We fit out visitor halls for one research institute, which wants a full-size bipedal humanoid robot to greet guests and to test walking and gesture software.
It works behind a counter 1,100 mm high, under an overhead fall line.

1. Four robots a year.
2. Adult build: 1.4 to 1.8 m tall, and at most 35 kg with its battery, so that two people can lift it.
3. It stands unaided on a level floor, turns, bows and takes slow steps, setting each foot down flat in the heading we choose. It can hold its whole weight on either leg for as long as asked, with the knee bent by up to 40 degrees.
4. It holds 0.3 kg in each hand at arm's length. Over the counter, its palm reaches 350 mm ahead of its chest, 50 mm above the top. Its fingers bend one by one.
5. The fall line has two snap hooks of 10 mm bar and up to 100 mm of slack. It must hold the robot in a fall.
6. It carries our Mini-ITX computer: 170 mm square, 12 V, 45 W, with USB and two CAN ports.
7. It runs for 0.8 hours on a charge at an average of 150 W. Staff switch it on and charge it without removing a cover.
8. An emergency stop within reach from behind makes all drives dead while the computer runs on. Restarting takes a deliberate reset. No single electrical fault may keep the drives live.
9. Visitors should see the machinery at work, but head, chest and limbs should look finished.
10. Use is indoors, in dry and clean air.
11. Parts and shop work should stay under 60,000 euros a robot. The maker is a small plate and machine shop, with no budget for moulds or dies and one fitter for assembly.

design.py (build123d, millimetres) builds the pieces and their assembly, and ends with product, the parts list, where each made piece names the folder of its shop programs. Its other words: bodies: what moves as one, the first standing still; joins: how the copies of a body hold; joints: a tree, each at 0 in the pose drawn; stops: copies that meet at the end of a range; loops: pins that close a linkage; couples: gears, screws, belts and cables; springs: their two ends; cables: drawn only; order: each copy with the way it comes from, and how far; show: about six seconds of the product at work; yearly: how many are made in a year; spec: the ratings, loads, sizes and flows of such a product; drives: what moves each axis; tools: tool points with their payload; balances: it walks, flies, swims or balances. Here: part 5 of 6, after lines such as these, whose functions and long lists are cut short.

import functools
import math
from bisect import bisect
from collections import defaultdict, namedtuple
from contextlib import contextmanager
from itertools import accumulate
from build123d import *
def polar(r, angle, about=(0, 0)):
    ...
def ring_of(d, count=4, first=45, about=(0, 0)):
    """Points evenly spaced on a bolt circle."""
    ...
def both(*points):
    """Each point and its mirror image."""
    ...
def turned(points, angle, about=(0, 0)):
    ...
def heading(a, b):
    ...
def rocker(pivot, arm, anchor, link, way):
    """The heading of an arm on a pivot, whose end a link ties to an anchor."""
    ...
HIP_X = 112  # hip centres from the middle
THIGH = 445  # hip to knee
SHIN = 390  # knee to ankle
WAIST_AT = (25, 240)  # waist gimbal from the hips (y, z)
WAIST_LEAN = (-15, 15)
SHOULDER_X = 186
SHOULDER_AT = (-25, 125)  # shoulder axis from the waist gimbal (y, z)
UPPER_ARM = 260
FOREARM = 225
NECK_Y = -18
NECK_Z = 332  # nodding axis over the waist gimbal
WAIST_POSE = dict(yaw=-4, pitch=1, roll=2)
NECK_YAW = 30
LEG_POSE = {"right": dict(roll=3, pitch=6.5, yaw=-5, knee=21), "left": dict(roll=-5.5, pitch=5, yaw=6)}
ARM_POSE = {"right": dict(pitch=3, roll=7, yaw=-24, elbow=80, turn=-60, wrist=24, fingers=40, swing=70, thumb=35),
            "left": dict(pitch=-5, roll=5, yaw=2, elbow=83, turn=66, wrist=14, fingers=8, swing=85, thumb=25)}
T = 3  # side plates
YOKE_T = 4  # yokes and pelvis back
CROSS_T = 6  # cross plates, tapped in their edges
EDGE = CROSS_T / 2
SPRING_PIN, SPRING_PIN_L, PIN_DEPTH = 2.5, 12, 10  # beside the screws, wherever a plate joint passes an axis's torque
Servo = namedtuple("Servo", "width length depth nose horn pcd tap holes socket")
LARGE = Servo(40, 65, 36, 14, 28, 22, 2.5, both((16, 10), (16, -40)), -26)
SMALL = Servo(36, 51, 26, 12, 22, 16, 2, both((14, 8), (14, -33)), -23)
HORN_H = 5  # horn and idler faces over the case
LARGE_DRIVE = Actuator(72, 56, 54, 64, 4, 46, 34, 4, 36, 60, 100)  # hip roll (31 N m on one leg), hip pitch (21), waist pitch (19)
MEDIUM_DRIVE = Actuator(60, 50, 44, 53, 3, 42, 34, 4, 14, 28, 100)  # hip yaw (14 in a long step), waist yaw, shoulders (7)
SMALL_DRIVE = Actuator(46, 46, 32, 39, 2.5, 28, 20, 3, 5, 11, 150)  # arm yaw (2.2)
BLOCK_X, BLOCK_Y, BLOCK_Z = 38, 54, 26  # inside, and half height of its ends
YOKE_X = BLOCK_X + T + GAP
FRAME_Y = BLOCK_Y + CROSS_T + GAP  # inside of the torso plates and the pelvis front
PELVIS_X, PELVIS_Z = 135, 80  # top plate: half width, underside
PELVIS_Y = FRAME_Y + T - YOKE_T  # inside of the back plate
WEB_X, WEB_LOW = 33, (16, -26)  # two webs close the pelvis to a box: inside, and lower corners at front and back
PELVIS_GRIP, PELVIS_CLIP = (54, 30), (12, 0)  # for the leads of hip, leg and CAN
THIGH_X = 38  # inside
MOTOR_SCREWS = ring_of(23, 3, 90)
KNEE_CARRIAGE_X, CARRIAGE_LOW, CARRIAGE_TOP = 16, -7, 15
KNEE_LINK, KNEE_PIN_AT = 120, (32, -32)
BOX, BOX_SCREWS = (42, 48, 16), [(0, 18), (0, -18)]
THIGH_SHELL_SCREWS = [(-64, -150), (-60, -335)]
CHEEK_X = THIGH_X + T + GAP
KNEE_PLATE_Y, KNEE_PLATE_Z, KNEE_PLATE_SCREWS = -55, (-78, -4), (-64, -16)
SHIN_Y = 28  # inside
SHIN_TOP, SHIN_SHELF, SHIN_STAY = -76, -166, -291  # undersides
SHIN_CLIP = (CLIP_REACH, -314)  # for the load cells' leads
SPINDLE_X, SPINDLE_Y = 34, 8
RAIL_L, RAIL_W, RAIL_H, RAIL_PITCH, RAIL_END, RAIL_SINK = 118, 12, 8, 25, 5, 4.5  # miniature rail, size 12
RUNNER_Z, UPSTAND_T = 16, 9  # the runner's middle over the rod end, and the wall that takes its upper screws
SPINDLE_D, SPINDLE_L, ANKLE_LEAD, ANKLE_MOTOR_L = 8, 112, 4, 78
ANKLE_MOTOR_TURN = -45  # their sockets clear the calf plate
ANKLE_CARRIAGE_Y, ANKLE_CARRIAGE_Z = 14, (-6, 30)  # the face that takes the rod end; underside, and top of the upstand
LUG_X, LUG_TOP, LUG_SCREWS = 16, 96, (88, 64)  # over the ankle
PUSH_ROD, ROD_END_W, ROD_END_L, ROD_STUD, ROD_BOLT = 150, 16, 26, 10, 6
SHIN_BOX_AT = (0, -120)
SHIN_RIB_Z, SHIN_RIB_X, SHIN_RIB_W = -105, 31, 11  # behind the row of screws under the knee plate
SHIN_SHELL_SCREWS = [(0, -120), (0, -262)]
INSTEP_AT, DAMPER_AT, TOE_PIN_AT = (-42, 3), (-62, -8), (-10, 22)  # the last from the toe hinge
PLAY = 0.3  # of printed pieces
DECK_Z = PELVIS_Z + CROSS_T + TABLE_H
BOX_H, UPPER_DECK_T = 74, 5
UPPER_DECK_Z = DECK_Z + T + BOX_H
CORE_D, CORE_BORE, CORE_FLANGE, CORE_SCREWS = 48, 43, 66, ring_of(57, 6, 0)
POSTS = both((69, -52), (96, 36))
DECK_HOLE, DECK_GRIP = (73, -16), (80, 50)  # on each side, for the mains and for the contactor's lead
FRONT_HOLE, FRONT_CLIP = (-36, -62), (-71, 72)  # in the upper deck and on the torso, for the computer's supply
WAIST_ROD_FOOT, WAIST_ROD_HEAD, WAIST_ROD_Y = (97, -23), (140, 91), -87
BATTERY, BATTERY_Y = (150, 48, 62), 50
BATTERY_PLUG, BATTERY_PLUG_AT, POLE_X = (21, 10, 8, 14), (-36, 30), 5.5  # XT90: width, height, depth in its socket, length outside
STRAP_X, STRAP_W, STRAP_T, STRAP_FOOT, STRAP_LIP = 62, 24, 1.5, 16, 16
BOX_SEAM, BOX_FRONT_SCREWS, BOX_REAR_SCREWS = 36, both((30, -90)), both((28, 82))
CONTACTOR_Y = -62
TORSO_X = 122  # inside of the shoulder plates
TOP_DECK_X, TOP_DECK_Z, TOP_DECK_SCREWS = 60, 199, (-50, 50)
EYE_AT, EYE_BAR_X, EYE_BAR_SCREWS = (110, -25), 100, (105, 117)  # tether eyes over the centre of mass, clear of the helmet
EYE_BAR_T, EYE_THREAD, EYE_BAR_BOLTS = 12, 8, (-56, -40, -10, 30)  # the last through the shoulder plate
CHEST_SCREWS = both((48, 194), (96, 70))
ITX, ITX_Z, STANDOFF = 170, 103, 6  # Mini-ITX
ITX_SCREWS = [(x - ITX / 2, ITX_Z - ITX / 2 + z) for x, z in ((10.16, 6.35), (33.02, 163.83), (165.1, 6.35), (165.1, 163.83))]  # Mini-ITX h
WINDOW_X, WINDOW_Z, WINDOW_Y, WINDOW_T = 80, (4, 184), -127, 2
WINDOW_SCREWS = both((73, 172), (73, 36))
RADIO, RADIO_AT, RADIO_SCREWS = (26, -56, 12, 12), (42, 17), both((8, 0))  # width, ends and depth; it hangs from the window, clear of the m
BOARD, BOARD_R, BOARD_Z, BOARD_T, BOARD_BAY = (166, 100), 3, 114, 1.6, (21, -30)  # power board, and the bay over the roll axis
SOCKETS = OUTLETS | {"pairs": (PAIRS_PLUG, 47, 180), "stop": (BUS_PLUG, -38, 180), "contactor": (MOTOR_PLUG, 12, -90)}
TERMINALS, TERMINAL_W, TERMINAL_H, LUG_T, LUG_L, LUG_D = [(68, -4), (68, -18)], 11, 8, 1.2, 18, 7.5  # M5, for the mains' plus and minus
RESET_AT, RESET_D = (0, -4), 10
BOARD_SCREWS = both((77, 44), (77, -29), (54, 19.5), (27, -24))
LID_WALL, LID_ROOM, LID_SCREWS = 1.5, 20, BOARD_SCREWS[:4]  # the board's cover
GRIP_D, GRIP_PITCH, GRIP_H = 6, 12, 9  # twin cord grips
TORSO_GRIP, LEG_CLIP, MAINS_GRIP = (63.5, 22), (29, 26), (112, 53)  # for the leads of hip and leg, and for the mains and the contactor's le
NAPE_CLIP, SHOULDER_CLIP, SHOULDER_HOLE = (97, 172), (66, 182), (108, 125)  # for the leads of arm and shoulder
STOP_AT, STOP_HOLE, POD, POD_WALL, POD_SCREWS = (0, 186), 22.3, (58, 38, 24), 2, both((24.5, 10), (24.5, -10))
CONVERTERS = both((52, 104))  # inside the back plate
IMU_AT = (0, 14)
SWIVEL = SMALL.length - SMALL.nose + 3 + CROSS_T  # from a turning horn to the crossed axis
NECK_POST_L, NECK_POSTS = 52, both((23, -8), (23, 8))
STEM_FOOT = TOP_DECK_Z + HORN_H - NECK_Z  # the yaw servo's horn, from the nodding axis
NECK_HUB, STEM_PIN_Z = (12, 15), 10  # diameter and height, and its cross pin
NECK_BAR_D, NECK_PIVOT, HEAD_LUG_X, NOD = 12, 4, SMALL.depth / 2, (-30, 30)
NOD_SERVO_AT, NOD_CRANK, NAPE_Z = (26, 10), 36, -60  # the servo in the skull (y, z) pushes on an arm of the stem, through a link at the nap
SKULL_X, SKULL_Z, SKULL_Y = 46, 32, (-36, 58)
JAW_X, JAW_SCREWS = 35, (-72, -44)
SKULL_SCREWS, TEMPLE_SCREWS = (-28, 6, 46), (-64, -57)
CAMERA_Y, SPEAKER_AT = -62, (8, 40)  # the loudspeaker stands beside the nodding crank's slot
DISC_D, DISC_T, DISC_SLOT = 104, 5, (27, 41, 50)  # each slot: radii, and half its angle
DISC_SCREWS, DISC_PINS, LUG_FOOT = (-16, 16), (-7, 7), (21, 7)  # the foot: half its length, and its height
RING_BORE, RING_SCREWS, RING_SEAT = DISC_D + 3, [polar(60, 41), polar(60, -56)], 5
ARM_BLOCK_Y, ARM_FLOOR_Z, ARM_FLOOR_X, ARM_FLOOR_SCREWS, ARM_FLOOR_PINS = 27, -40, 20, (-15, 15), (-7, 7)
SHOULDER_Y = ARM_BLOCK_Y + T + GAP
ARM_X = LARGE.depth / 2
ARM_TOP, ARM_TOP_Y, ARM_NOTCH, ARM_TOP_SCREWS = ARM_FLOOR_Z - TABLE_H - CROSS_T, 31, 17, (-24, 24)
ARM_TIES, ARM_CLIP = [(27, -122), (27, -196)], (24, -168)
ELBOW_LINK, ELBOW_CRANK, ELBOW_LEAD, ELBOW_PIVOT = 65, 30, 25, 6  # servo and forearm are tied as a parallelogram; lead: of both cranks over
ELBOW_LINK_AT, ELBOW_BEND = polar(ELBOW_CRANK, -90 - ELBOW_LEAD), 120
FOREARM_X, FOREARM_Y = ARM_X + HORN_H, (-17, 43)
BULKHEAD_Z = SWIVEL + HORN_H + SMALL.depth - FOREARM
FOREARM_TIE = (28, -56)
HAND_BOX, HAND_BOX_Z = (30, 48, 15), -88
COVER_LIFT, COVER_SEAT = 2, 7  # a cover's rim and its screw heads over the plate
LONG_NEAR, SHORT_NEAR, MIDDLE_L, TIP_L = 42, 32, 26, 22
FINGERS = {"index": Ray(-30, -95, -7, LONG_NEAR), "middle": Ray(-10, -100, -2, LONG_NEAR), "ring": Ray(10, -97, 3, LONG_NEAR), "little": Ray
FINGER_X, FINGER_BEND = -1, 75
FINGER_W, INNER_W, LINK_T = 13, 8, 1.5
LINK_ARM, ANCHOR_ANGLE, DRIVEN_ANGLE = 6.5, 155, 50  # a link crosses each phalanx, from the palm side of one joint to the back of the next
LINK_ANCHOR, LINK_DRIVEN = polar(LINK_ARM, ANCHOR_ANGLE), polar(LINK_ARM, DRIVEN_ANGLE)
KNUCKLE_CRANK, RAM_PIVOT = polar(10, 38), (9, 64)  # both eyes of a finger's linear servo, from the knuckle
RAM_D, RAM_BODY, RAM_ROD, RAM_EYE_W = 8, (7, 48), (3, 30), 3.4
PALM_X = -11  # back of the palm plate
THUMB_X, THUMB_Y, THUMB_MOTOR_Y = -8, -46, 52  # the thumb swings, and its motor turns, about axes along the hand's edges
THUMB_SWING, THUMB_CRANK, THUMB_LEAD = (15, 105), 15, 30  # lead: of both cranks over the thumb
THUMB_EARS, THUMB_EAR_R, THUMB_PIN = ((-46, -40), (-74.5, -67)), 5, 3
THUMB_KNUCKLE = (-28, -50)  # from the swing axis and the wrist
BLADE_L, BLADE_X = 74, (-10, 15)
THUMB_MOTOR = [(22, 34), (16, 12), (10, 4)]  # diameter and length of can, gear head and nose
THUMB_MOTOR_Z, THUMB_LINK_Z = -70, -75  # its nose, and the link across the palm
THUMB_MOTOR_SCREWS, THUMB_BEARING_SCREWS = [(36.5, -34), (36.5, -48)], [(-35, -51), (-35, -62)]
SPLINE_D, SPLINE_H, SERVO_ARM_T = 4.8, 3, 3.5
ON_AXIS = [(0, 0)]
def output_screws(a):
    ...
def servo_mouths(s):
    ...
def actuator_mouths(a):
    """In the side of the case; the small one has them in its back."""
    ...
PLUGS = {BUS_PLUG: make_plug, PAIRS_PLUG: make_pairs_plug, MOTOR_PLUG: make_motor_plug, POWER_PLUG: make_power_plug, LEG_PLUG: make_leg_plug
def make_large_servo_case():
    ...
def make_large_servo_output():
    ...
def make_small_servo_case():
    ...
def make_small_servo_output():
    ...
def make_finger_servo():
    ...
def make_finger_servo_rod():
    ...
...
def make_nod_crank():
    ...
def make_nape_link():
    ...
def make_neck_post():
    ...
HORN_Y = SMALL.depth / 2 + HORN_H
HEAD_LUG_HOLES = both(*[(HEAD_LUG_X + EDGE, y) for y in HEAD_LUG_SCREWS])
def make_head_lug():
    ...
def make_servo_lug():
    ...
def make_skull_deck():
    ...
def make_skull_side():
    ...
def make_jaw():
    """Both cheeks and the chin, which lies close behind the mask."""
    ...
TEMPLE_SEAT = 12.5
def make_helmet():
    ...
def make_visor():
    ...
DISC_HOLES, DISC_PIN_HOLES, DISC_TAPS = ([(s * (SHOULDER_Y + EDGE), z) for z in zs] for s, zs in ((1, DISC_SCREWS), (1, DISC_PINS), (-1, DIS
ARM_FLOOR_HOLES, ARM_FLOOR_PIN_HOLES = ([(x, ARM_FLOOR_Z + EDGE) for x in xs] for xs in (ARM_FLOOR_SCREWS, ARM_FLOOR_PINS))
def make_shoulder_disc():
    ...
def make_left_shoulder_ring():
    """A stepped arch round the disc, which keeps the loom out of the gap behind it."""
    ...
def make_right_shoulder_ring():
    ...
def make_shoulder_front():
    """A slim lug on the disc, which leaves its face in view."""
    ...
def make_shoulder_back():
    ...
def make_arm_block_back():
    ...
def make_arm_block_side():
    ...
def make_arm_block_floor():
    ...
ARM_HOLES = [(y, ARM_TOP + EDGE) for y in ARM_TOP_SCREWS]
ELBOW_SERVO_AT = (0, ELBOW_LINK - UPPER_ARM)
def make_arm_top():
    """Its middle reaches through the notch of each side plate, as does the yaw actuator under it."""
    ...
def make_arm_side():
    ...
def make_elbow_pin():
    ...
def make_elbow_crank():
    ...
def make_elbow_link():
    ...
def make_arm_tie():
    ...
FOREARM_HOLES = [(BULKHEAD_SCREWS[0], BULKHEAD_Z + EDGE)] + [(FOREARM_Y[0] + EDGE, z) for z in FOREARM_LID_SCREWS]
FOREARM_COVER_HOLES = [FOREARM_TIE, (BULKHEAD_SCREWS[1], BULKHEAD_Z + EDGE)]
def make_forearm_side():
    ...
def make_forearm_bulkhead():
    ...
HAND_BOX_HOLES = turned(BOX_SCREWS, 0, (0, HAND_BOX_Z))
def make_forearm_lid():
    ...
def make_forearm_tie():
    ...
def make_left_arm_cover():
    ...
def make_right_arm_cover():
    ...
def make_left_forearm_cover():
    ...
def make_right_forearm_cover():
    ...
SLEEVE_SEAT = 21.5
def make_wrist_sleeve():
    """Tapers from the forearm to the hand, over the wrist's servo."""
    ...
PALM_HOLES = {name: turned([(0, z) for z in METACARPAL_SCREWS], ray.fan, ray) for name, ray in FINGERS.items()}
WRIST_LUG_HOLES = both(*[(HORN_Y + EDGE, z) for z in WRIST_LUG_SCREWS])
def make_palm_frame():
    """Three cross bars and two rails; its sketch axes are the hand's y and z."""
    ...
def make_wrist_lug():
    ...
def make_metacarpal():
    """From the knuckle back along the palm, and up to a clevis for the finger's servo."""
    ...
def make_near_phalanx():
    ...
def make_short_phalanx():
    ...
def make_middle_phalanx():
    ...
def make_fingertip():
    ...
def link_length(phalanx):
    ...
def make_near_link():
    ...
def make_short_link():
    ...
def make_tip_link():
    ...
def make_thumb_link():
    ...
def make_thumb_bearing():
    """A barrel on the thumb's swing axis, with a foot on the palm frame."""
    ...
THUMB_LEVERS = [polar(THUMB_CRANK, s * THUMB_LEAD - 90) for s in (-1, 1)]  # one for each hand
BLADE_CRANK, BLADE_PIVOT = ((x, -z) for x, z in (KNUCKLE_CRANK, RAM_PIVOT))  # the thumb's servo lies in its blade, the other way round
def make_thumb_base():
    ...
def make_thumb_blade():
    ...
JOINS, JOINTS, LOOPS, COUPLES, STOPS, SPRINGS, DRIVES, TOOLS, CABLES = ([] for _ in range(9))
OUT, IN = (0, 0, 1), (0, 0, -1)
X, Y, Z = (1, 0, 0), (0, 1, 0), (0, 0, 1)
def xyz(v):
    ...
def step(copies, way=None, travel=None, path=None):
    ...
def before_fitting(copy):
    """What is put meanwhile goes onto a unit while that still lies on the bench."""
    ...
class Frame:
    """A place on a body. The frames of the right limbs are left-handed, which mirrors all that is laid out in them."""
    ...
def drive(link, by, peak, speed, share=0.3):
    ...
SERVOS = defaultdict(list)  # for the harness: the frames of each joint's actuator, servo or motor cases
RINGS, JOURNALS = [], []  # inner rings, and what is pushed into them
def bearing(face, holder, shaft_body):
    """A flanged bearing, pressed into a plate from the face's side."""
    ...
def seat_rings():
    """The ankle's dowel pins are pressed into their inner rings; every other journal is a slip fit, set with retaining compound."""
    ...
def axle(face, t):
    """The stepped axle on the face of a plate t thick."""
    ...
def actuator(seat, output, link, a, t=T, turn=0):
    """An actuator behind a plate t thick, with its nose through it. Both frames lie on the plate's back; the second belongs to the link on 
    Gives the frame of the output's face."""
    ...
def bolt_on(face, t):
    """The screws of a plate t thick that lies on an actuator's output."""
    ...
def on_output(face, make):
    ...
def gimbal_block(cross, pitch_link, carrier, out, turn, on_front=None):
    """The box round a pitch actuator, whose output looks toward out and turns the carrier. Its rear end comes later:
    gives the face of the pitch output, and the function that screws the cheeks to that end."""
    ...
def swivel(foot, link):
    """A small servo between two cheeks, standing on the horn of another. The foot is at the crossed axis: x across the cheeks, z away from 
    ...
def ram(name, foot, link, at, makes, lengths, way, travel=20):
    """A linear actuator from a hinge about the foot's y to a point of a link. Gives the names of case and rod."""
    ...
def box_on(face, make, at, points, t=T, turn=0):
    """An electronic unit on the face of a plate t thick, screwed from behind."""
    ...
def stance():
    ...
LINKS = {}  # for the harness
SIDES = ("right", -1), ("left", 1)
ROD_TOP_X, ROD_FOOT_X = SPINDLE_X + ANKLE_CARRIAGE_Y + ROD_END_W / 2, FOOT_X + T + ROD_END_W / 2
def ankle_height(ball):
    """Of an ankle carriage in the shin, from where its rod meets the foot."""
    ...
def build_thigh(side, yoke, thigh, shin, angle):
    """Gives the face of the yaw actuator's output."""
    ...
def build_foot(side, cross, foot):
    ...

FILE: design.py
def build_shin(side, shin):
    pitch = math.degrees(math.atan2(-shin.y.Z, shin.z.Z))
    cross = shin.hinge(f"{side} ankle pitch", f"{side} ankle cross", (0, 0, -SHIN), X, pitch, (-30, 30))
    foot = cross.hinge(f"{side} ankle roll", f"{side} foot", (0, 0, 0), Y, math.degrees(math.asin(shin.x.Z)), (-20, 20))
    shelf, back, front, carriages = shin.at(z=SHIN_SHELF), shin.front(SHIN_Y, 1), shin.front(-SHIN_Y, -1), {}
    ankle = Frame(None, (0, 0, -SHIN), X, Y, Z)
    travel = [ankle_height(tuple(ankle.swung(X, s * 30).swung(Y, s * 20).point((ROD_FOOT_X, *INSTEP_AT)))) for s in (1, -1)]  # full pitch with full roll
    with shin.aside(f"{side} ankle drives"):
        shelf.put(make_shin_shelf)
        for s in (1, -1):
            name, can = f"{side} ankle {'outer' if s > 0 else 'inner'}", shelf.at(s * SPINDLE_X, SPINDLE_Y, CROSS_T, s * ANKLE_MOTOR_TURN)
            height = ankle_height(shin.local(foot.point((s * ROD_FOOT_X, *INSTEP_AT))))
            carriages[s] = carriage = shin.at(s * SPINDLE_X, SPINDLE_Y, height).joint("slide", name + " slide", name + " carriage", Z, travel, height)
            spindle = can.joint("hinge", name + " screw", name + " screw", Z)
            motor, spun, nut = can.unit((can, make_ankle_motor), (spindle, make_ankle_screw), (carriage.at(z=CARRIAGE_TOP), make_ankle_nut), travel=120)
            can.under(-CROSS_T).screws((3, 10), MOTOR_SCREWS)
            COUPLES.append({"follows": spindle.name, "drive": carriage.name, "ratio": -360 / ANKLE_LEAD * round(spindle.axis.dot(carriage.axis)), "between": [spun, nut], "unit": True})
            axis, other, torque = (cross, foot, 35) if s > 0 else (foot, cross, 18)  # 550 N a rod after friction, on 32 to 44 mm: together they pitch the foot, against each other they roll it
            drive(axis, [motor, spun], torque, 130, 0.45)
            DRIVES[-1]["with"] = other.name
            SERVOS[f"{side} ankle"].append(can)
        with shin.aside(f"{side} ankle rails", IN, SPINDLE_L + 10):  # it comes up over both screws, and each nut is then turned into its carriage
            shin.at(z=RAIL_Z).side(-EDGE, 1).put(make_shin_spine)
            for s, carriage in carriages.items():
                rail = shin.at(0, SPINDLE_Y, RAIL_Z).side(s * EDGE, s).at(turn=90 - 90 * s)
                rail.put(make_ankle_rail, travel=15)
                rail.screws((3, 8, "ISO4762"), RAIL_HOLES, RAIL_H - RAIL_SINK)
                carriage.at(z=RUNNER_Z).side(s * (EDGE - SPINDLE_X), s).put(make_ankle_runner, Y, RAIL_L)  # slid on from the rail's end
                carriage.at(turn=-90 * s).put(make_ankle_carriage, Y, 15)
                carriage.side(s * (ANKLE_CARRIAGE_BACK + UPSTAND_T), s).screws((3, 12), CARRIAGE_HOLES[:2])
                carriage.side(s * ANKLE_CARRIAGE_Y, s).screws((3, 35), CARRIAGE_HOLES[2:])
        shelf.screws((3, 12), SPINE_HOLES, CROSS_T)  # tightened last, with the carriages run to the top
        shin.at(z=SHIN_STAY).put(make_shin_stay, IN)
        shin.under(SHIN_STAY).screws((3, 12), SPINE_HOLES)
    with back.aside(f"{side} calf plate"):
        back.put(make_shin_plate)
        LINKS[f"{side} shin box"] = box_on(back.at(z=T), make_ankle_controller, SHIN_BOX_AT, SHIN_BOX_HOLES)
        LINKS[f"{side} shin clip"] = back.at(z=T).clip(SHIN_CLIP, 90)
    top = shin.at(z=SHIN_TOP).put(make_shin_top)
    with shin.aside(f"{side} ankle", (0, -1, 0), 100):
        build_foot(side, cross, foot)
        for s in (1, -1):
            face = shin.at(z=-SHIN).side(s * LUG_X, s)
            with face.aside(f"{side} ankle lug {s + 1}", travel=15):
                bearing(face.under(), face.put(make_ankle_lug), cross.body)
    back.screws((3, 8), SHIN_HOLES, T)
    with front.aside(f"{side} shin front"):
        shin.at(z=SHIN_RIB_Z).put(make_shin_rib)
        front.fix(make_shin_plate, SHIN_RIB_HOLES)
    front.screws((3, 8), SHIN_HOLES[1:], T)
    front.at(*SHIN_HOLES[0], T).put(make_knee_post, travel=10)
    for face in (back, front):
        face.pins(SHIN_PIN_HOLES, T, face.carries, shelf.carries)
    for s, carriage in carriages.items():
        name = f"{side} push rod {'outer' if s > 0 else 'inner'}"
        high, low = carriage.side(s * (ROD_TOP_X - SPINDLE_X), s), foot.side(s * ROD_FOOT_X, s).at(*INSTEP_AT)
        bar = high.aimed(low.origin, high.z + low.z).joint("ball", name, name, Z, (-30, 30))
        with high.aside(name):
            bar.at(z=ROD_END_L).put(make_push_rod)
            for end in (bar.at(z=ROD_END_L), bar.under(PUSH_ROD - ROD_END_L)):
                end.put(make_rod_nut, IN, 15)
            bar.unit((bar, make_rod_end), (high, make_rod_end_ball), way=IN, travel=15)
            bar.unit((bar.under(PUSH_ROD), make_rod_end), (low, make_rod_end_ball), travel=15)
        high.screws((ROD_BOLT, 25), z=ROD_END_W / 2)  # class 12.9, tightened to 10 N m: the ball's flange takes the bending
        low.screws((ROD_BOLT, 30), z=ROD_END_W / 2)
        bar.loop(foot, (0, 0, PUSH_ROD), type="ball")
    LINKS[f"{side} foot"] = foot
    return top


def build_leg(side, hip, cross, pose):
    yoke = cross.hinge(f"{side} hip pitch", f"{side} hip yoke", (0, 0, 0), (-1, 0, 0), pose["pitch"], (-15, 60))
    thigh = yoke.hinge(f"{side} hip yaw", f"{side} thigh", (0, 0, 0), Z, pose["yaw"], (-30, 30))
    shin = thigh.hinge(f"{side} knee", f"{side} shin", (0, 0, -THIGH), X, pose["knee"], (0, 90))
    LINKS.update({f"{side} hip": hip, f"{side} hip block": cross, f"{side} yoke": yoke, f"{side} thigh": thigh, f"{side} shin": shin})
    yaw_output = build_thigh(side, yoke, thigh, shin, pose["knee"])
    cheeks = [shin.side(s * CHEEK_X, s) for s in (1, -1)]
    for k, face in enumerate(cheeks):
        with face.aside(f"{side} knee cheek {k + 1}"):
            face.put(make_knee_cheek)
            axle(face.under(), YOKE_T)
        face.screws((5, 12), [KNEE_PIN_AT], YOKE_T)
    with shin.aside(f"{side} lower leg", IN):
        shin_top = build_shin(side, shin)
    cap = shin.front(KNEE_PLATE_Y + CROSS_T, -1)
    cap.put(make_knee_plate)
    cap.screws((3, 10), SHIN_HOLES[:1], CROSS_T)
    for face in cheeks:
        face.screws((3, 10), KNEE_HOLES, YOKE_T)
        face.pins(KNEE_PIN_HOLES, YOKE_T, face.carries, shin_top)
    floor, outer = on_output(yaw_output, make_hip_yoke_floor), yoke.side(YOKE_X, 1)
    with outer.aside(f"{side} outer yoke side"):
        outer.put(make_hip_yoke_side)
        axle(outer.under(), YOKE_T)
    outer.screws((3, 10), YOKE_HOLES, YOKE_T)
    with cross.aside(f"{side} hip block", (-1, 0, 0)):
        inner, close = gimbal_block(cross, yoke, yoke, -1, 45)
    on_output(inner, make_hip_yoke_side)
    inner.screws((3, 10), YOKE_HOLES, YOKE_T)
    for face in (outer, inner):
        face.pins(YOKE_PIN_HOLES, YOKE_T, face.carries, floor)
    return close


# ================================================================ an arm
FINGER_RAM = (make_finger_servo, make_finger_servo_rod), [math.dist(RAM_PIVOT, *turned([KNUCKLE_CRANK], -bend)) for bend in (0, FINGER_BEND)], X
FINGER_DRIVE = 0.38, 110, 0.4  # 50 N and 20 mm/s on a lever of 7.7 to 10 mm


def pin(link, at, holder, make=make_finger_pin):
    """Pressed into both cheeks of its holder."""
    link.front(-(FINGER_W if make is make_finger_pin else INNER_W) / 2, 1).at(*at).put(make, travel=15, join=(holder, "press"))

def coupled(name, before, link, bend, length):
    """The joint at the far end of a phalanx, and the link that bends it. Gives the next phalanx, its bend, and the link's face."""
    (anchor,), end = turned([LINK_ANCHOR], bend), (0, -length)
    angle = rocker(end, LINK_ARM, anchor, link_length(length), -1)
    after = link.hinge(f"{name} joint", f"{name} phalanx", (0, 0, -length), Y, DRIVEN_ANGLE - angle)
    bar = before.hinge(f"{name} link", f"{name} link", (LINK_ANCHOR[0], 0, LINK_ANCHOR[1]), Y, bend - 90 - heading(anchor, polar(LINK_ARM, angle, end)))
    bar.loop(after, (0, 0, -link_length(length)), Y)
    return after, DRIVEN_ANGLE - angle, bar.front(-LINK_T / 2, 1)


def build_finger(name, root, length, bend):
    """From the tip back. The servo's rod bends the knuckle, and two crossed links bend the other joints with it."""
    near = root.hinge(name, f"{name} near phalanx", (0, 0, 0), Y, bend, (0, FINGER_BEND))
    middle, bend, near_link = coupled(f"{name} second", root, near, bend, length)
    tip, _, tip_link = coupled(f"{name} tip", near.at(z=-length), middle, bend, MIDDLE_L)
    tip.put(make_fingertip)
    tip_link.put(make_tip_link, X, 20)
    pin(tip, LINK_DRIVEN, tip.carries)
    middle.put(make_middle_phalanx, (-0.6, 0, 0.8), 30)
    pin(tip, (0, 0), tip.carries)
    near_link.put(make_near_link if length == LONG_NEAR else make_short_link, X, 20)
    pin(middle, LINK_DRIVEN, middle.carries, make_link_pin)
    near.put(make_near_phalanx if length == LONG_NEAR else make_short_phalanx, (-0.6, 0, 0.8), 30)
    for at in ((0, 0), LINK_ANCHOR):
        pin(near.at(z=-length), at, near.carries)
    root.put(make_metacarpal, (-0.6, 0, 0.8), 30)
    pin(near, (0, 0), near.carries)
    pin(root, LINK_ANCHOR, root.carries, make_link_pin)
    drive(near, ram(f"{name} servo", root.at(RAM_PIVOT[0], 0, RAM_PIVOT[1]), near, (KNUCKLE_CRANK[0], 0, KNUCKLE_CRANK[1]), *FINGER_RAM), *FINGER_DRIVE)
    pin(near, KNUCKLE_CRANK, near.carries)
    pin(root, RAM_PIVOT, root.carries, make_link_pin)


def build_thumb(name, hand, palm, pose):
    """The red servo at the hand's far edge swings the thumb by a link across the palm; a linear servo in the blade bends it."""
    axis = hand.at(THUMB_X, THUMB_Y)
    base = axis.hinge(f"{name} swing", f"{name} base", (0, 0, 0), IN, pose["swing"], THUMB_SWING)
    root = base.sub((0, *THUMB_KNUCKLE), Z, X, Y)
    blade = root.hinge(name, f"{name} blade", (0, 0, 0), Y, pose["thumb"], (0, FINGER_BEND))
    with hand.aside(name, (0, -1, 0), 40):
        base.put(make_thumb_base)
        drive(blade, ram(f"{name} servo", blade.at(BLADE_PIVOT[0], 0, BLADE_PIVOT[1]), root, (BLADE_CRANK[0], 0, BLADE_CRANK[1]), *FINGER_RAM[:2], (0.6, 0, -0.8)), *FINGER_DRIVE)
        pin(root, BLADE_CRANK, base.carries, make_link_pin)
        blade.put(make_thumb_blade, IN, BLADE_L)
        for at in ((0, 0), BLADE_PIVOT):
            pin(blade, at, blade.carries)
        axis.put(make_thumb_bearing, Y, 20)
        base.under(THUMB_EARS[0][1]).put(make_thumb_pin, IN, 36, (base.carries, "press"))
        STOPS.append({"joint": blade.name, "at": -pose["thumb"], "between": [base.carries, blade.carries]})
    palm.screws((2.2, 9.5), THUMB_BEARING_SCREWS, T)
    case, lead = hand.at(THUMB_X, THUMB_MOTOR_Y, THUMB_MOTOR_Z), pose["swing"] + THUMB_LEAD
    crank = case.hinge(f"{name} crank", f"{name} crank", (0, 0, 0), IN, lead, [swing + THUMB_LEAD for swing in THUMB_SWING])
    with hand.aside(f"{name} drive", Y, 30):
        drive(base, case.unit((case, make_thumb_servo_case), (crank, make_thumb_servo_output)), 0.9, 200, 1 / 3)
        lever = crank.under(-1).put(make_servo_arm, travel=8)
        crank.under(-1).screws((2, 6), z=SERVO_ARM_T)
    palm.screws((3, 8), THUMB_MOTOR_SCREWS, T)
    SERVOS[base.name].append(case)
    end = crank.at(0, -THUMB_CRANK, THUMB_LINK_Z - THUMB_MOTOR_Z)
    bar = end.hinge(f"{name} link", f"{name} link", (0, 0, 0), Z, lead)
    bar.under().put(make_thumb_link, Y, 110)
    bar.loop(base, (0, THUMB_Y - THUMB_MOTOR_Y, 0), Z)
    for seat, holder in ((end, lever), (base.at(*THUMB_LEVERS[0], THUMB_LINK_Z), base.carries)):
        seat.under(-LINK_T - PLAY).put(make_crank_pin, travel=8, join=(holder, "press"))


def build_hand(side, hand, pose):
    palm = hand.side(PALM_X, -1)
    palm.put(make_palm_frame)
    for s in (1, -1):
        hand.front(s * HORN_Y, s).put(make_wrist_lug, X, 20)
    palm.screws((3, 8), WRIST_LUG_HOLES, T)
    for finger, ray in FINGERS.items():
        with hand.aside(f"{side} {finger} finger", X, 70):
            build_finger(f"{side} {finger}", hand.at(FINGER_X, ray.y, ray.z).swung(X, ray.fan), ray.near, pose["fingers"])
        palm.screws((2.2, 9.5), PALM_HOLES[finger], T)
    build_thumb(f"{side} thumb", hand, palm, pose)
    TOOLS.append({"on": palm.carries, "at": xyz(hand.point((PALM_X - T, 0, THUMB_LINK_Z))), "payload_kg": 0.3})


def build_cover(limb, face, makes, points):
    limb.put(makes[limb.hand < 0], X, 20)
    limb.side(face, 1).screws((3, 16), points, COVER_SEAT)


def build_forearm(side, forearm, pose):
    turning = forearm.hinge(f"{side} forearm roll", f"{side} wrist", (0, 0, -FOREARM), Z, pose["turn"], (-90, 90))
    hand = turning.hinge(f"{side} wrist pitch", f"{side} hand", (0, 0, 0), Y, pose["wrist"], (-45, 45))
    hand.angle = pose["wrist"]
    LINKS.update({f"{side} wrist": turning, f"{side} hand": hand})
    forearm.at(z=BULKHEAD_Z).put(make_forearm_bulkhead)
    case = forearm.under(BULKHEAD_Z - SMALL.depth).at(turn=180)
    by = case.unit((case, make_small_servo_case), (turning.under(SWIVEL + HORN_H), make_small_servo_output), travel=15)
    case.under(-SMALL.depth).screws((2.5, 10), SMALL.holes, CROSS_T)
    drive(turning, by, 2.7, 300)
    SERVOS[turning.name].append(case)
    swivel(turning.sub(x=Y, y=X, z=IN), hand)
    turning.at().put(make_wrist_sleeve, IN, 70)
    for s in (1, -1):
        turning.side(s * SLEEVE_SEAT, s).screws((3, 8), [(0, SWIVEL - EDGE)])
    with hand.aside(f"{side} hand", IN):
        build_hand(side, hand, pose)
    for s in (1, -1):
        hand.front(s * HORN_Y, s).screws((2, 10), ring_of(SMALL.pcd), CROSS_T)


def build_upper_arm(side, arm, forearm, bend):
    """Gives the end of the elbow's crank."""
    inner, outer = (arm.side(s * ARM_X, s) for s in (-1, 1))
    case, lead = inner.at(*ELBOW_SERVO_AT, turn=180), -90 - ELBOW_LEAD - bend
    horn = inner.hinge(f"{side} elbow crank", f"{side} elbow crank", (*ELBOW_SERVO_AT, 0), Z, lead, [-90 - ELBOW_LEAD - end for end in (ELBOW_BEND, 0)])
    for k, face in enumerate((inner, outer)):
        with face.aside(f"{side} arm side {k + 1}"):
            bearing(face.at(0, -UPPER_ARM, T), face.put(make_arm_side), forearm.body)
        face.screws((3, 8), ARM_HOLES, T)
        if face is inner:
            drive(forearm, case.unit((case, make_large_servo_case), (horn, make_large_servo_output), way=IN), 10, 300)  # 2.2 N m with the payload
            for at in ARM_TIES:
                inner.under().at(*at).put(make_arm_tie)
            inner.screws((3, 8), ARM_TIES, T)
        face.at(*ELBOW_SERVO_AT, turn=180).screws((2.5, 8), LARGE.holes, T)
    SERVOS[forearm.name].append(case)
    LINKS[f"{side} arm clip"] = inner.at(z=T).clip(ARM_CLIP, -90)
    horn.at(z=HORN_H).put(make_elbow_crank)
    horn.screws((2.5, 6), ring_of(LARGE.pcd), HORN_H + T)
    return horn.at(ELBOW_CRANK, 0, HORN_H + T, -lead)


def build_arm(side, shoulder, pitch_output, pose):
    cradle = shoulder.hinge(f"{side} shoulder roll", f"{side} arm block", (0, 0, 0), (0, -1, 0), pose["roll"], (0, 100))
    arm = cradle.hinge(f"{side} arm yaw", f"{side} upper arm", (0, 0, 0), Z, pose["yaw"], (-80, 80))
    forearm = arm.hinge(f"{side} elbow", f"{side} forearm", (0, 0, -UPPER_ARM), (-1, 0, 0), pose["elbow"], (0, ELBOW_BEND))
    LINKS.update({f"{side} shoulder": shoulder, f"{side} arm block": cradle, f"{side} upper arm": arm, f"{side} forearm": forearm})
    back, rear = shoulder.front(SHOULDER_Y, 1), cradle.front(ARM_BLOCK_Y, 1)
    with pitch_output.aside(f"{side} shoulder disc"):
        disc = pitch_output.put(make_shoulder_disc)
        back.put(make_shoulder_back, X)
        pitch_output.under().screws((3, 12), DISC_HOLES)
        pitch_output.under().pins(DISC_PIN_HOLES, 0, disc, back.carries)
    bolt_on(pitch_output, DISC_T)
    with shoulder.aside(f"{side} arm", (0, -1, 0), 120):
        top = arm.at(z=ARM_TOP)
        top.put(make_arm_top)
        floor = on_output(actuator(top, cradle.at(z=ARM_TOP), arm, SMALL_DRIVE, CROSS_T, 90), make_arm_block_floor)
        with rear.aside(f"{side} shoulder drive", Y):
            rear.put(make_arm_block_back)
            roll_output = actuator(rear, shoulder.front(ARM_BLOCK_Y, 1), cradle, MEDIUM_DRIVE, turn=135)
        rear.screws((3, 8), ARM_FLOOR_HOLES, T)
        rear.pins(ARM_FLOOR_PIN_HOLES, T, rear.carries, floor)
        face = cradle.front(-ARM_BLOCK_Y, -1)
        with face.aside(f"{side} arm block front"):
            bearing(face.at(z=T), face.put(make_arm_block_side), shoulder.body)
        face.screws((3, 8), ARM_FLOOR_HOLES, T)
        seat = build_upper_arm(side, arm, forearm, pose["elbow"])
        outer, inner = (forearm.side(s * FOREARM_X, s) for s in (1, -1))
        JOURNALS.append((outer.under().put(make_elbow_pin, IN, 50), forearm))
        outer.put(make_forearm_side)
        outer.screws((4, 12), z=T)
        with inner.aside(f"{side} wrist and hand"):
            build_forearm(side, forearm, pose)
        lid = forearm.front(FOREARM_Y[0] + CROSS_T, -1)
        with lid.aside(f"{side} forearm lid"):
            lid.put(make_forearm_lid)
            LINKS[f"{side} hand box"] = box_on(lid.under(), make_hand_controller, (0, HAND_BOX_Z), HAND_BOX_HOLES, CROSS_T)
        outer.screws((3, 8), FOREARM_HOLES, T)
        outer.under().at(*FOREARM_TIE).put(make_forearm_tie)
        inner.fix(make_forearm_side, FOREARM_HOLES + FOREARM_COVER_HOLES)
        inner.screws((4, 12), z=T)
        build_link(f"{side} elbow link", seat, forearm, make_elbow_link, ELBOW_LINK, make_elbow_screw)
        build_cover(forearm, FOREARM_X + T, (make_left_forearm_cover, make_right_forearm_cover), FOREARM_COVER_HOLES)
        build_cover(arm, ARM_X + T, (make_left_arm_cover, make_right_arm_cover), ARM_TIES)
    bolt_on(roll_output, CROSS_T)
    face = shoulder.front(-SHOULDER_Y, -1)
    with face.aside(f"{side} shoulder front", travel=25):
        face.put(make_shoulder_front)
        axle(face.under(), CROSS_T)
    pitch_output.screws((3, 12), DISC_TAPS, DISC_T + LUG_FOOT[1])


def build_shoulder_drive(half, shoulder):
    """The torso's side with the pitch actuator inside it. Gives the face of the output."""
    face = half.side(TORSO_X, 1)
    face.put(make_shoulder_plate)
    return actuator(face.at(*SHOULDER_AT), shoulder.side(TORSO_X - SHOULDER_X, 1), shoulder, MEDIUM_DRIVE, CROSS_T, 135)


# ================================================================ neck and head
def build_head(head):
    deck = head.at(z=SKULL_Z)
    deck.put(make_skull_deck)
    LINKS["camera"] = box_on(deck.at(z=CROSS_T), make_camera, (0, CAMERA_Y), turned(HEAD_UNIT_SCREWS, 0, (0, CAMERA_Y)), CROSS_T)
    LINKS["loudspeaker"] = box_on(deck.at(z=CROSS_T), make_loudspeaker, SPEAKER_AT, turned(HEAD_UNIT_SCREWS, 0, SPEAKER_AT), CROSS_T)
    lug, case = head.side(HEAD_LUG_X, 1), head.side(-HEAD_LUG_X, -1).at(*NOD_SERVO_AT, turn=90)
    throw = sorted(rocker(NOD_SERVO_AT, NOD_CRANK, *turned([(NAPE_Y, NAPE_Z)], -nod), NOD_SERVO_AT[1] - NAPE_Z, 1) for nod in NOD)
    horn = case.at(turn=-90).joint("hinge", "nod crank", "nod crank", Z, throw)
    with head.aside("nodding drive", IN):
        lug.put(make_servo_lug)
        drive(head, case.unit((case, make_small_servo_case), (horn, make_small_servo_output)), 2.7, 160)  # the crank turns 1.7 times as far as the head
        lug.at(*NOD_SERVO_AT, turn=90).screws((2.5, 10), SMALL.holes, CROSS_T)
        horn.at(z=HORN_H).put(make_nod_crank)
        horn.screws((2, 8), ring_of(SMALL.pcd), HORN_H + YOKE_T)
    SERVOS[head.name].append(case)
    head.side(-HEAD_LUG_X, -1).put(make_head_lug)
    head.screws((3, 12), HEAD_LUG_HOLES, SKULL_Z + CROSS_T)
    return horn.at(NOD_CRANK, 0, HORN_H + YOKE_T)


def build_link(name, seat, other, make, length, pivot):
    """A link from the end of a crank, along the seat's -y, with a shoulder screw in each eye."""
    bar = seat.joint("hinge", name, name, Z)
    bar.at(z=0.5).put(make, travel=10)
    bar.loop(other, (0, -length, 0), Z)
    for eye in (seat, seat.on(other.body).at(0, -length)):
        eye.put(pivot, travel=12)


def build_neck_drive(torso):
    """The yaw servo hangs under the top deck, below the posts of the neck's stage."""
    neck, case = torso.hinge("neck yaw", "neck", (0, NECK_Y, NECK_Z), Z, NECK_YAW, (-70, 70)), torso.at(0, NECK_Y, TOP_DECK_Z)
    for at in NECK_POSTS:
        case.at(*at, CROSS_T).put(make_neck_post)
    case.under().screws((3, 12), NECK_POSTS)
    drive(neck, case.unit((case, make_small_servo_case), (neck.at(z=STEM_FOOT - HORN_H), make_small_servo_output), way=IN), 2.7, 300)
    case.screws((2.5, 10), SMALL.holes, CROSS_T)
    SERVOS[neck.name].append(case)
    return neck


def build_neck(torso, neck):
    head = neck.hinge("neck pitch", "head", (0, 0, 0), X, 0, NOD)
    LINKS.update(neck=neck, head=head)
    hub, stem, stage = neck.at(z=STEM_FOOT), neck.at(z=STEM_FOOT + 1), torso.at(0, NECK_Y, TOP_DECK_Z + CROSS_T + NECK_POST_L)
    with hub.aside("neck stem"):
        hub.put(make_neck_hub)
        JOURNALS.append((stem.put(make_neck_stem), stem))
        hub.side(0, 1).pins([(0, STEM_PIN_Z)], SPRING_PIN_L / 2, hub.carries, stem.carries)
    hub.screws((2, 6), ring_of(SMALL.pcd), T)
    with stage.aside("neck stage", travel=90):
        bearing(stage.at(z=T), stage.put(make_neck_plate), neck.body)
    stage.screws((3, 8), NECK_POSTS, T)
    neck.side(0, 1).pins([(0, NAPE_Z)], SPRING_PIN_L / 2, neck.at(z=NAPE_Z - EDGE).put(make_nape_arm, travel=80), stem.carries)
    neck.front(0, -1).pins(ON_AXIS, SPRING_PIN_L / 2, neck.side(-NECK_BAR_L / 2, 1).put(make_neck_bar, Y, 20), stem.carries)
    with head.aside("skull", travel=120):
        seat = build_head(head)
    for s in (1, -1):
        neck.side(s * NECK_BAR_L / 2, s).put(make_nodding_screw, travel=16)
    build_link("nape link", seat, neck, make_nape_link, NOD_SERVO_AT[1] - NAPE_Z, make_link_screw)
    head.put(make_jaw, (0, -1, 0), 60)
    for s in (1, -1):
        head.side(s * JAW_X, s).screws((3, 8), [(y, SKULL_Z + EDGE) for y in JAW_SCREWS], T)
        head.side(s * SKULL_X, s).fix(make_skull_side, [(y, SKULL_Z + EDGE) for y in SKULL_SCREWS])


# ================================================================ waist and torso
def build_waist(waist, yaw_output):
    lower, upper = waist.at(z=DECK_Z), waist.at(z=UPPER_DECK_Z)
    with waist.aside("lower deck"):
        lower.put(make_lower_deck)
        LINKS["contactor"] = box_on(lower.at(z=T), make_contactor, (0, CONTACTOR_Y), CONTACTOR_SCREWS)
        for at in POSTS:
            lower.at(*at, T).put(make_waist_post)
        lower.under().screws((4, 12), POSTS)
    lower.at(z=T).put(make_waist_column)
    yaw_output.screws((4, 16), output_screws(MEDIUM_DRIVE), T + CROSS_T)
    for x in (STRAP_X, -STRAP_X):
        lower.at(x, BATTERY_Y, T).put(make_battery_strap, travel=70)
    lower.screws((3, 6), STRAP_SCREWS, T + STRAP_T)
    LINKS["battery"] = lower.at(0, BATTERY_Y, T)
    return upper


def build_board(board):
    """With its sockets, terminals and reset button soldered on."""
    face = LINKS["board"] = board.at(z=BOARD_T)
    with board.aside("power board"):
        soldered = board.put(make_power_board), "solder"
        for name, (kind, *_) in SOCKETS.items():
            x, y, turn = socket_at(name)
            LINKS[f"{name} socket"] = seat = face.at(x, y, turn=turn)
            seat.put(BOARD_SOCKETS[kind], travel=8, join=soldered)
        for at in TERMINALS:
            face.at(*at).put(make_board_terminal, travel=8, join=soldered)
        face.at(*RESET_AT).put(make_reset_button, travel=8, join=soldered)
    face.screws((3, 6), BOARD_SCREWS[len(LID_SCREWS):])


def build_beam(face):
    face.put(make_waist_beam)
    face.under(-CROSS_T).screws((4, 12), BEAM_SCREWS)


def build_waist_rods(cross, torso):
    by = []
    for side, hand in SIDES:
        foot, head = (link.sub((hand * x, WAIST_ROD_Y, z), (hand, 0, 0)) for link, (x, z) in ((cross, WAIST_ROD_FOOT), (torso, WAIST_ROD_HEAD)))
        lengths = [math.dist(WAIST_ROD_FOOT, *turned([WAIST_ROD_HEAD], lean)) for lean in WAIST_LEAN]
        by += ram(f"{side} waist rod", foot, head, (0, 0, 0), (make_waist_rod_drive, make_waist_rod, make_waist_rod_tube), lengths, (0, -1, 0))
        for eye in (foot, head):
            eye.front(-WAIST_JOURNAL / 2, -1).screws((4, 8))
    drive(torso, by, 28, 100, 0.5)  # one pushes as the other pulls, each with 170 N on a lever of 88 to 100 mm


def build_torso(waist, upper):
    cross = waist.hinge("waist pitch", "waist block", (0, *WAIST_AT), X, WAIST_POSE["pitch"], (-10, 30))
    torso = cross.hinge("waist roll", "torso", (0, 0, 0), Y, WAIST_POSE["roll"], WAIST_LEAN)
    LINKS.update({"waist": waist, "waist block": cross, "torso": torso})
    pivot = waist.at(0, *WAIST_AT)
    with waist.aside("waist gimbal"):
        output, close = gimbal_block(cross, cross, pivot, 1, 180, build_beam)
        beam, rear = cross.front(-BLOCK_Y - CROSS_T, -1), cross.front(BLOCK_Y, 1)
        for at in both(WAIST_ROD_FOOT):
            beam.at(*at, CROSS_T).put(make_rod_foot_pin)
        beam.under().screws((4, 16), both(WAIST_ROD_FOOT))
        with rear.aside("waist block rear end"):
            rear.put(make_block_end)
            axle(rear.at(z=CROSS_T), CROSS_T)
        close(rear.carries)
        on_output(output, make_waist_cheek)
        face = pivot.side(-YOKE_X, -1)
        with face.aside("right waist cheek"):
            face.put(make_waist_cheek)
            axle(face.under(), CROSS_T)
        upper.put(make_upper_deck, IN)
        upper.under().screws((3, 12), WAIST_CHEEK_HOLES)
    upper.screws((4, 12), POSTS + CORE_SCREWS, UPPER_DECK_T)
    upper.at(*FRONT_HOLE).put(make_grommet, travel=10)
    for side, hand in SIDES:
        deck = upper.sub(x=(hand, 0, 0))
        deck.at(*DECK_HOLE).put(make_grommet, travel=10)
        LINKS[f"{side} deck grip"] = deck.at(z=UPPER_DECK_T).grip(DECK_GRIP)
    back, front = torso.front(FRAME_Y + T, -1), torso.front(-FRAME_Y, -1)
    shoulders = {}
    with torso.aside("torso frame", Y, 160):
        with back.aside("back plate"):
            bearing(back.at(z=T), back.put(make_torso_back), cross.body)
            outside = back.under()
            for name, make, at, turn in zip(("interface", "converter"), (make_bus_interface, make_converter), CONVERTERS, (180, 0)):
                LINKS[name] = box_on(back.at(z=T), make, at, turned(BOX_SCREWS, 0, at), turn=turn)
            for at in BOARD_HOLES:
                outside.at(*at).put(make_standoff, travel=8)
            build_board(torso.sub((0, FRAME_Y + T + STANDOFF, BOARD_Z), (-1, 0, 0), Z, Y))
            for side, hand in SIDES:
                face = torso.sub(x=(hand, 0, 0)).front(FRAME_Y + T, 1)
                LINKS[f"{side} torso grips"] = face.grip(TORSO_GRIP), face.clip(LEG_CLIP, -90), face.clip(NAPE_CLIP, -45)
                LINKS[f"{side} mains grip"], LINKS[f"{side} shoulder clip"] = face.grip(MAINS_GRIP), face.under(-T).clip(SHOULDER_CLIP, -90)
                face.at(*SHOULDER_HOLE, -T).put(make_small_grommet, travel=8)
            pod = outside.at(*STOP_AT)
            LINKS["stop button"] = button = pod.at(z=POD[2])
            with pod.aside("stop button"):
                pod.put(make_stop_pod)
                button.put(make_stop_button)
                button.under(-T).put(make_stop_button_nut)
                button.put(make_stop_contacts, IN)
            back.screws((2.9, 9.5), POD_HOLES, T)
        for side, hand in SIDES:
            half = torso.sub(x=(hand, 0, 0))
            shoulder = half.hinge(f"{side} shoulder pitch", f"{side} shoulder", (SHOULDER_X, *SHOULDER_AT), (-1, 0, 0), ARM_POSE[side]["pitch"], (-45, 150))
            with torso.aside(f"{side} torso side", (0, -1, 0)):
                shoulders[side] = shoulder, build_shoulder_drive(half, shoulder)
                bar = half.at(z=EYE_BAR_Z)
                bar.put(make_eye_bar)
                bar.at(*EYE_AT, EYE_BAR_T).put(make_tether_eye, travel=16)
                half.side(TORSO_X + CROSS_T, 1).screws((4, 16), EYE_BAR_HOLES)
                guard = half.side(TORSO_X + CROSS_T, 1).at(*SHOULDER_AT)
                guard.put(make_left_shoulder_ring if hand > 0 else make_right_shoulder_ring)
                guard.screws((3, 10), RING_SCREWS, RING_SEAT)
        deck = torso.at(z=TOP_DECK_Z)
        with deck.aside("top deck"):
            deck.put(make_top_deck)
            neck = build_neck_drive(torso)
            LINKS["inertial sensor"] = box_on(deck.under(), make_inertial_sensor, IMU_AT, IMU_SCREWS, CROSS_T, 90)
        outside.screws((3, 8), TORSO_HOLES)
    with front.aside("front plate"):
        bearing(front.under(), front.put(make_torso_front), cross.body)
        for at in ITX_SCREWS:
            front.at(*at, T).put(make_standoff, travel=8)
        LINKS["front clip"] = front.under().clip(FRONT_CLIP, -90)
        for at in both(WAIST_ROD_HEAD):
            front.at(*at, T).put(make_rod_head_pin)
        front.under().screws((4, 10), both(WAIST_ROD_HEAD))
    front.screws((3, 8), TORSO_HOLES, T)
    build_waist_rods(cross, torso)
    LINKS["computer"] = pc = front.at(z=T + STANDOFF)
    LINKS["mainboard"], *_ = pc.unit(*[(pc, make) for make in (make_computer, make_computer_cooler, make_computer_fan, make_computer_fan_cap, make_computer_ports)])
    pc.screws((3, 6), ITX_SCREWS, BOARD_T)
    build_neck(torso, neck)
    for side, (shoulder, output) in shoulders.items():
        build_arm(side, shoulder, output, ARM_POSE[side])

# ================================================================ the whole robot
def build_robot():
    pelvis = LINKS["pelvis"] = stance()
    back, front, top, hips = pelvis.front(PELVIS_Y + YOKE_T, -1), pelvis.front(-FRAME_Y, -1), pelvis.at(z=PELVIS_Z), {}
    back.put(make_pelvis_back)
    for side, hand in SIDES:
        half = pelvis.sub(x=(hand, 0, 0))
        hip, outside = half.at(HIP_X), half.front(PELVIS_Y + YOKE_T, 1)
        cross = hip.hinge(f"{side} hip roll", f"{side} hip block", (0, 0, 0), (0, -1, 0), LEG_POSE[side]["roll"], (-10, 30))
        output = actuator(hip.front(PELVIS_Y + YOKE_T, -1), cross.front(PELVIS_Y + YOKE_T, -1), cross, LARGE_DRIVE, YOKE_T, -90)
        hips[side] = half, hip, cross, on_output(output, make_block_end)
        LINKS[f"{side} pelvis grips"] = [outside.grip(PELVIS_GRIP), outside.clip(PELVIS_CLIP, -90)]
    waist = pelvis.hinge("waist yaw", "waist", (0, 0, 0), Z, WAIST_POSE["yaw"], (-45, 45))
    with pelvis.aside("pelvis top", (0, -1, 0)):
        top.put(make_pelvis_top)
        yaw_output = actuator(top, waist.at(z=PELVIS_Z), waist, MEDIUM_DRIVE, CROSS_T, 180)
    back.under().screws((3, 10), PELVIS_HOLES)
    back.under().pins(PELVIS_PIN_HOLES, 0, back.carries, top.carries)
    for side, (_, hip, cross, rear_end) in hips.items():
        with pelvis.aside(f"{side} leg", (0, -1, 0), 160):
            close = build_leg(side, hip, cross, LEG_POSE[side])
        close(rear_end, path=[(0, 0, 33), (-200, 0, 0)])  # from the open front
    for half, *_ in hips.values():
        half.side(WEB_X, 1).put(make_pelvis_web, (-1, 0, 0), 150)
    back.under().screws((3, 10), WEB_BACK_HOLES)
    top.screws((3, 12), WEB_TOP_HOLES, CROSS_T)
    with front.aside("pelvis front"):
        front.put(make_pelvis_front)
        for side, (half, hip, cross, _) in hips.items():
            bearing(hip.front(-FRAME_Y, 1), front.carries, cross.body)
            LINKS[f"{side} pelvis grips"].append(half.front(-FRAME_Y - T, -1).clip(PELVIS_CLIP, -90))
    front.screws((3, 8), PELVIS_HOLES + WEB_FRONT_HOLES, T)
    build_torso(waist, build_waist(waist, yaw_output))
    seat_rings()


def close_shells():
    """The board's cover, the battery and the shells go on last, over the tested harness, and come off first."""
    torso, head, battery, deck = LINKS["torso"], LINKS["head"], LINKS["battery"], LINKS["waist"].at(z=DECK_Z)
    LINKS["board"].put(make_board_cover)
    LINKS["board"].screws((3, 8), LID_SCREWS, LID_SEAT)
    pack, mouth = battery.put(make_battery, Y, 90), battery.front(-BATTERY[1] / 2, -1).at(*BATTERY_PLUG_AT)
    step([mouth.place(make_battery_plug)], path=[xyz(mouth.z * 12), xyz(mouth.x * -100)])
    JOINS.append([mouth.carries, pack, "press"])  # it is plugged in
    for make, way, points in ((make_waist_box, -1, BOX_FRONT_SCREWS), (make_battery_door, 1, BOX_REAR_SCREWS)):
        deck.at(z=T).put(make, (0, way, 0), 60)
        deck.under().screws((2.9, 13), points)
    for thigh in (LINKS["right thigh"], LINKS["left thigh"]):
        thigh.put(make_thigh_shell, (0, -1, 0), 60)
        for s in (1, -1):
            thigh.side(s * THIGH_X, s).screws((2.9, 9.5), THIGH_SHELL_SCREWS, T)
    for shin in (LINKS["right shin"], LINKS["left shin"]):
        shin.put(make_shin_shell, (0, -1, 0), 60)
        shin.front(-SHIN_Y - T, -1).screws((3, 12), SHIN_SHELL_SCREWS, COVER_SEAT)
    with torso.aside("chest", (0, -1, 0), 80):
        torso.put(make_chest_shell)
        pane = torso.front(WINDOW_Y + WINDOW_T, -1)
        with pane.aside("window", travel=40):
            pane.put(make_chest_window)
            radio = box_on(pane.under(), make_wireless_adapter, RADIO_AT, turned(RADIO_SCREWS, 0, RADIO_AT), WINDOW_T)
        cable(DATA, plug(radio, RADIO_MOUTH), (torso, (51, -121, 45), (66, -116, 42), (71, -108, 33)), plug(LINKS["computer"], CAN_MOUTHS[2], LINKS["mainboard"]))
        pane.screws((2.9, 9.5), WINDOW_SCREWS, WINDOW_T)
    torso.front(-FRAME_Y, 1).screws((2.9, 9.5), CHEST_SCREWS)
    with head.aside("helmet", travel=220):
        shell = head.put(make_helmet)
        head.put(make_visor, (0, -1, 0), 20, (shell, "glue"))
    for s in (1, -1):
        head.side(s * (JAW_X + T), s).screws((2, 20), [(y, SKULL_Z + EDGE) for y in TEMPLE_SCREWS], TEMPLE_SEAT)


# ================================================================ the harness
# diameter and sheath
MAINS_RED, MAINS_BLACK = (6, "red rubber"), (6, "black rubber")  # one core of 6 mm2, in silicone
HEAVY = (7, "black rubber")  # two cores of 2.5 mm2
BUS, LIGHT = (6, "black rubber"), (4, "black rubber")  # two cores of 1.5 or 0.5 mm2, and a signal pair
MOTOR = (5.5, "black rubber")  # two cores of 0.75 mm2 for the winding, and for the encoder a supply pair and a data pair
CONTROL = (6, "dark grey rubber")  # six cores of 0.75 mm2
PAIRS, DATA = (5, "dark grey rubber"), (3, "black rubber")  # five signal pairs, enable, state and ground; USB or CAN
RED, RETURN = (3, "red rubber"), (3, "black rubber")  # one core of 1.5 mm2
YELLOW, FINE, SENSE = (3.5, "yellow rubber"), (2, "black rubber"), (2.2, "#7a5c42 rubber")  # two, three and eight cores
WRAP_D, SLEEVE_D, WRAP_PITCH, WRAP_LAY = 22, 32, 12, 1.5


def course(runs):
    """Body, point and direction at each tie. A run is a frame with its points, or a bare frame that the cable leaves or enters along z."""
    spots = [(run.body, run.origin, run.z) if isinstance(run, Frame) else (run[0].body, run[0].point(p), None) for run in runs for p in ([0] if isinstance(run, Frame) else run[1:])]
    chords = [b[1] - a[1] for a, b in zip(spots, spots[1:])]
    ways = [(a / a.length + b / b.length).normalized() for a, b in zip(chords[:1] + chords, chords + chords[-1:])]
    return [(owner, at, way if out is None else -out if k else out) for k, ((owner, at, out), way) in enumerate(zip(spots, ways))]


def cable(kind, *runs):
    CABLES.append({"d": kind[0], "finish": kind[1], "through": [[owner, xyz(at), xyz(way)] for owner, at, way in course(runs)]})


def wrap(*runs, d=WRAP_D):
    """Grey spiral wrap, wound round the leads that follow the same ties."""
    ties, spine = course(runs), []
    for (owner, a, u), (_, b, v) in zip(ties, ties[1:]):
        arc = Edge.make_spline([a, b], [u, v])
        count = round(4 * arc.length / WRAP_PITCH)
        spine += [(owner, arc @ (k / count), arc % (k / count)) for k in range(count)]
    r, out, turns = WRAP_LAY, Vector(Y), []
    for owner, at, along in spine:
        out = along.cross(out).normalized()
        turns.append([owner, xyz(at + out * r), xyz((along * WRAP_PITCH + along.cross(out) * (2 * math.pi * r)).normalized())])
    CABLES.append({"d": d - 2 * r, "finish": "#8f8880 plastic sleeve", "through": turns})


def plug(unit, socket, host=None):
    """A plug in one of a unit's sockets; the frame at its back."""
    at, kind = socket
    frame = unit.sub(*(tuple(v) for v in (at.origin, at.x_dir, at.y_dir, at.z_dir)))
    with before_fitting(unit.carries):
        frame.put(PLUGS[kind], travel=10, join=(host or unit.carries, "press"))  # it latches
    return frame.at(z=kind.proud)


def plugs(unit, mouths, *used):
    return [plug(unit, mouths[k]) for k in used or range(len(mouths))]


def bus(joint, kind, *used):
    return plugs(SERVOS[joint][0], servo_mouths(kind) if isinstance(kind, Servo) else actuator_mouths(kind), *used)


def outlet(name):
    """A plug in one of the board's sockets, which lie open until the cover goes on; the frame at its back."""
    seat, (at, kind) = LINKS[f"{name} socket"], socket_mouth(SOCKETS[name][0])
    frame = seat.sub(*(tuple(v) for v in (at.origin, at.x_dir, at.y_dir, at.z_dir)))
    frame.put(PLUGS[kind], travel=10, join=(seat.carries, "press"))
    return frame.at(z=kind.proud)


def bolted(at):
    """A cable lug on one of the board's terminals; the frame at the end of its barrel."""
    seat = LINKS["board"].at(*at, TERMINAL_H, 90)
    seat.put(make_cable_lug, travel=10)
    seat.screws((5, 8), z=LUG_T)
    return seat.at(z=LUG_D / 2 - 0.2).front(-LUG_L, -1)


def gripped(grip, s):
    """Straight through one side of a cord grip."""
    return [grip.at(s * GRIP_PITCH / 2).front(y, 1) for y in (4, -4)]


def grommeted(hand, across=0):
    """Down through the grommet at one side of the upper deck."""
    return LINKS["waist"].sub(x=(hand, 0, 0)).at(*DECK_HOLE, UPPER_DECK_Z + EDGE).at(across)


def clipped(eye, way=1, across=0):
    """Through a cable clip, along its x or against it."""
    return eye.at(0, across).side(0, -way)


def wire_hand(side, *feed):
    """The servos' leads are chained across the back of the hand."""
    hand, (motor,) = LINKS[f"{side} hand"], SERVOS[f"{side} thumb swing"]
    lead = lambda finger, z: SERVOS[f"{side} {finger} servo"][0].at(z=z).front(-RAM_D / 2, -1)
    cable(FINE, *feed, (hand, (27, -30, -10), (27, -23, -30)), lead("index", 10))
    for a, b in zip(FINGERS, list(FINGERS)[1:]):
        out, into = lead(a, 18), lead(b, 10)
        cable(FINE, out, (hand, *(hand.local(out.point((0, 0, h)) * (1 - f) + into.point((0, 0, h)) * f) for f, h in ((0.15, 6), (0.5, 8.5), (0.85, 6)))), into)
    cable(FINE, lead("little", 18), (hand, (22, 27, -39), (16, 40, -17), (2, 49, -9)), motor.at(z=sum(length for _, length in THUMB_MOTOR)))
    thumb = SERVOS[f"{side} thumb servo"][0].at(z=30).front(RAM_D / 2, 1)
    cable(FINE, lead("index", 26), (hand, (26, -26, -49), (19, -46, -32), (-12, -51, -25)), (thumb, (0, 12, 15)), thumb)
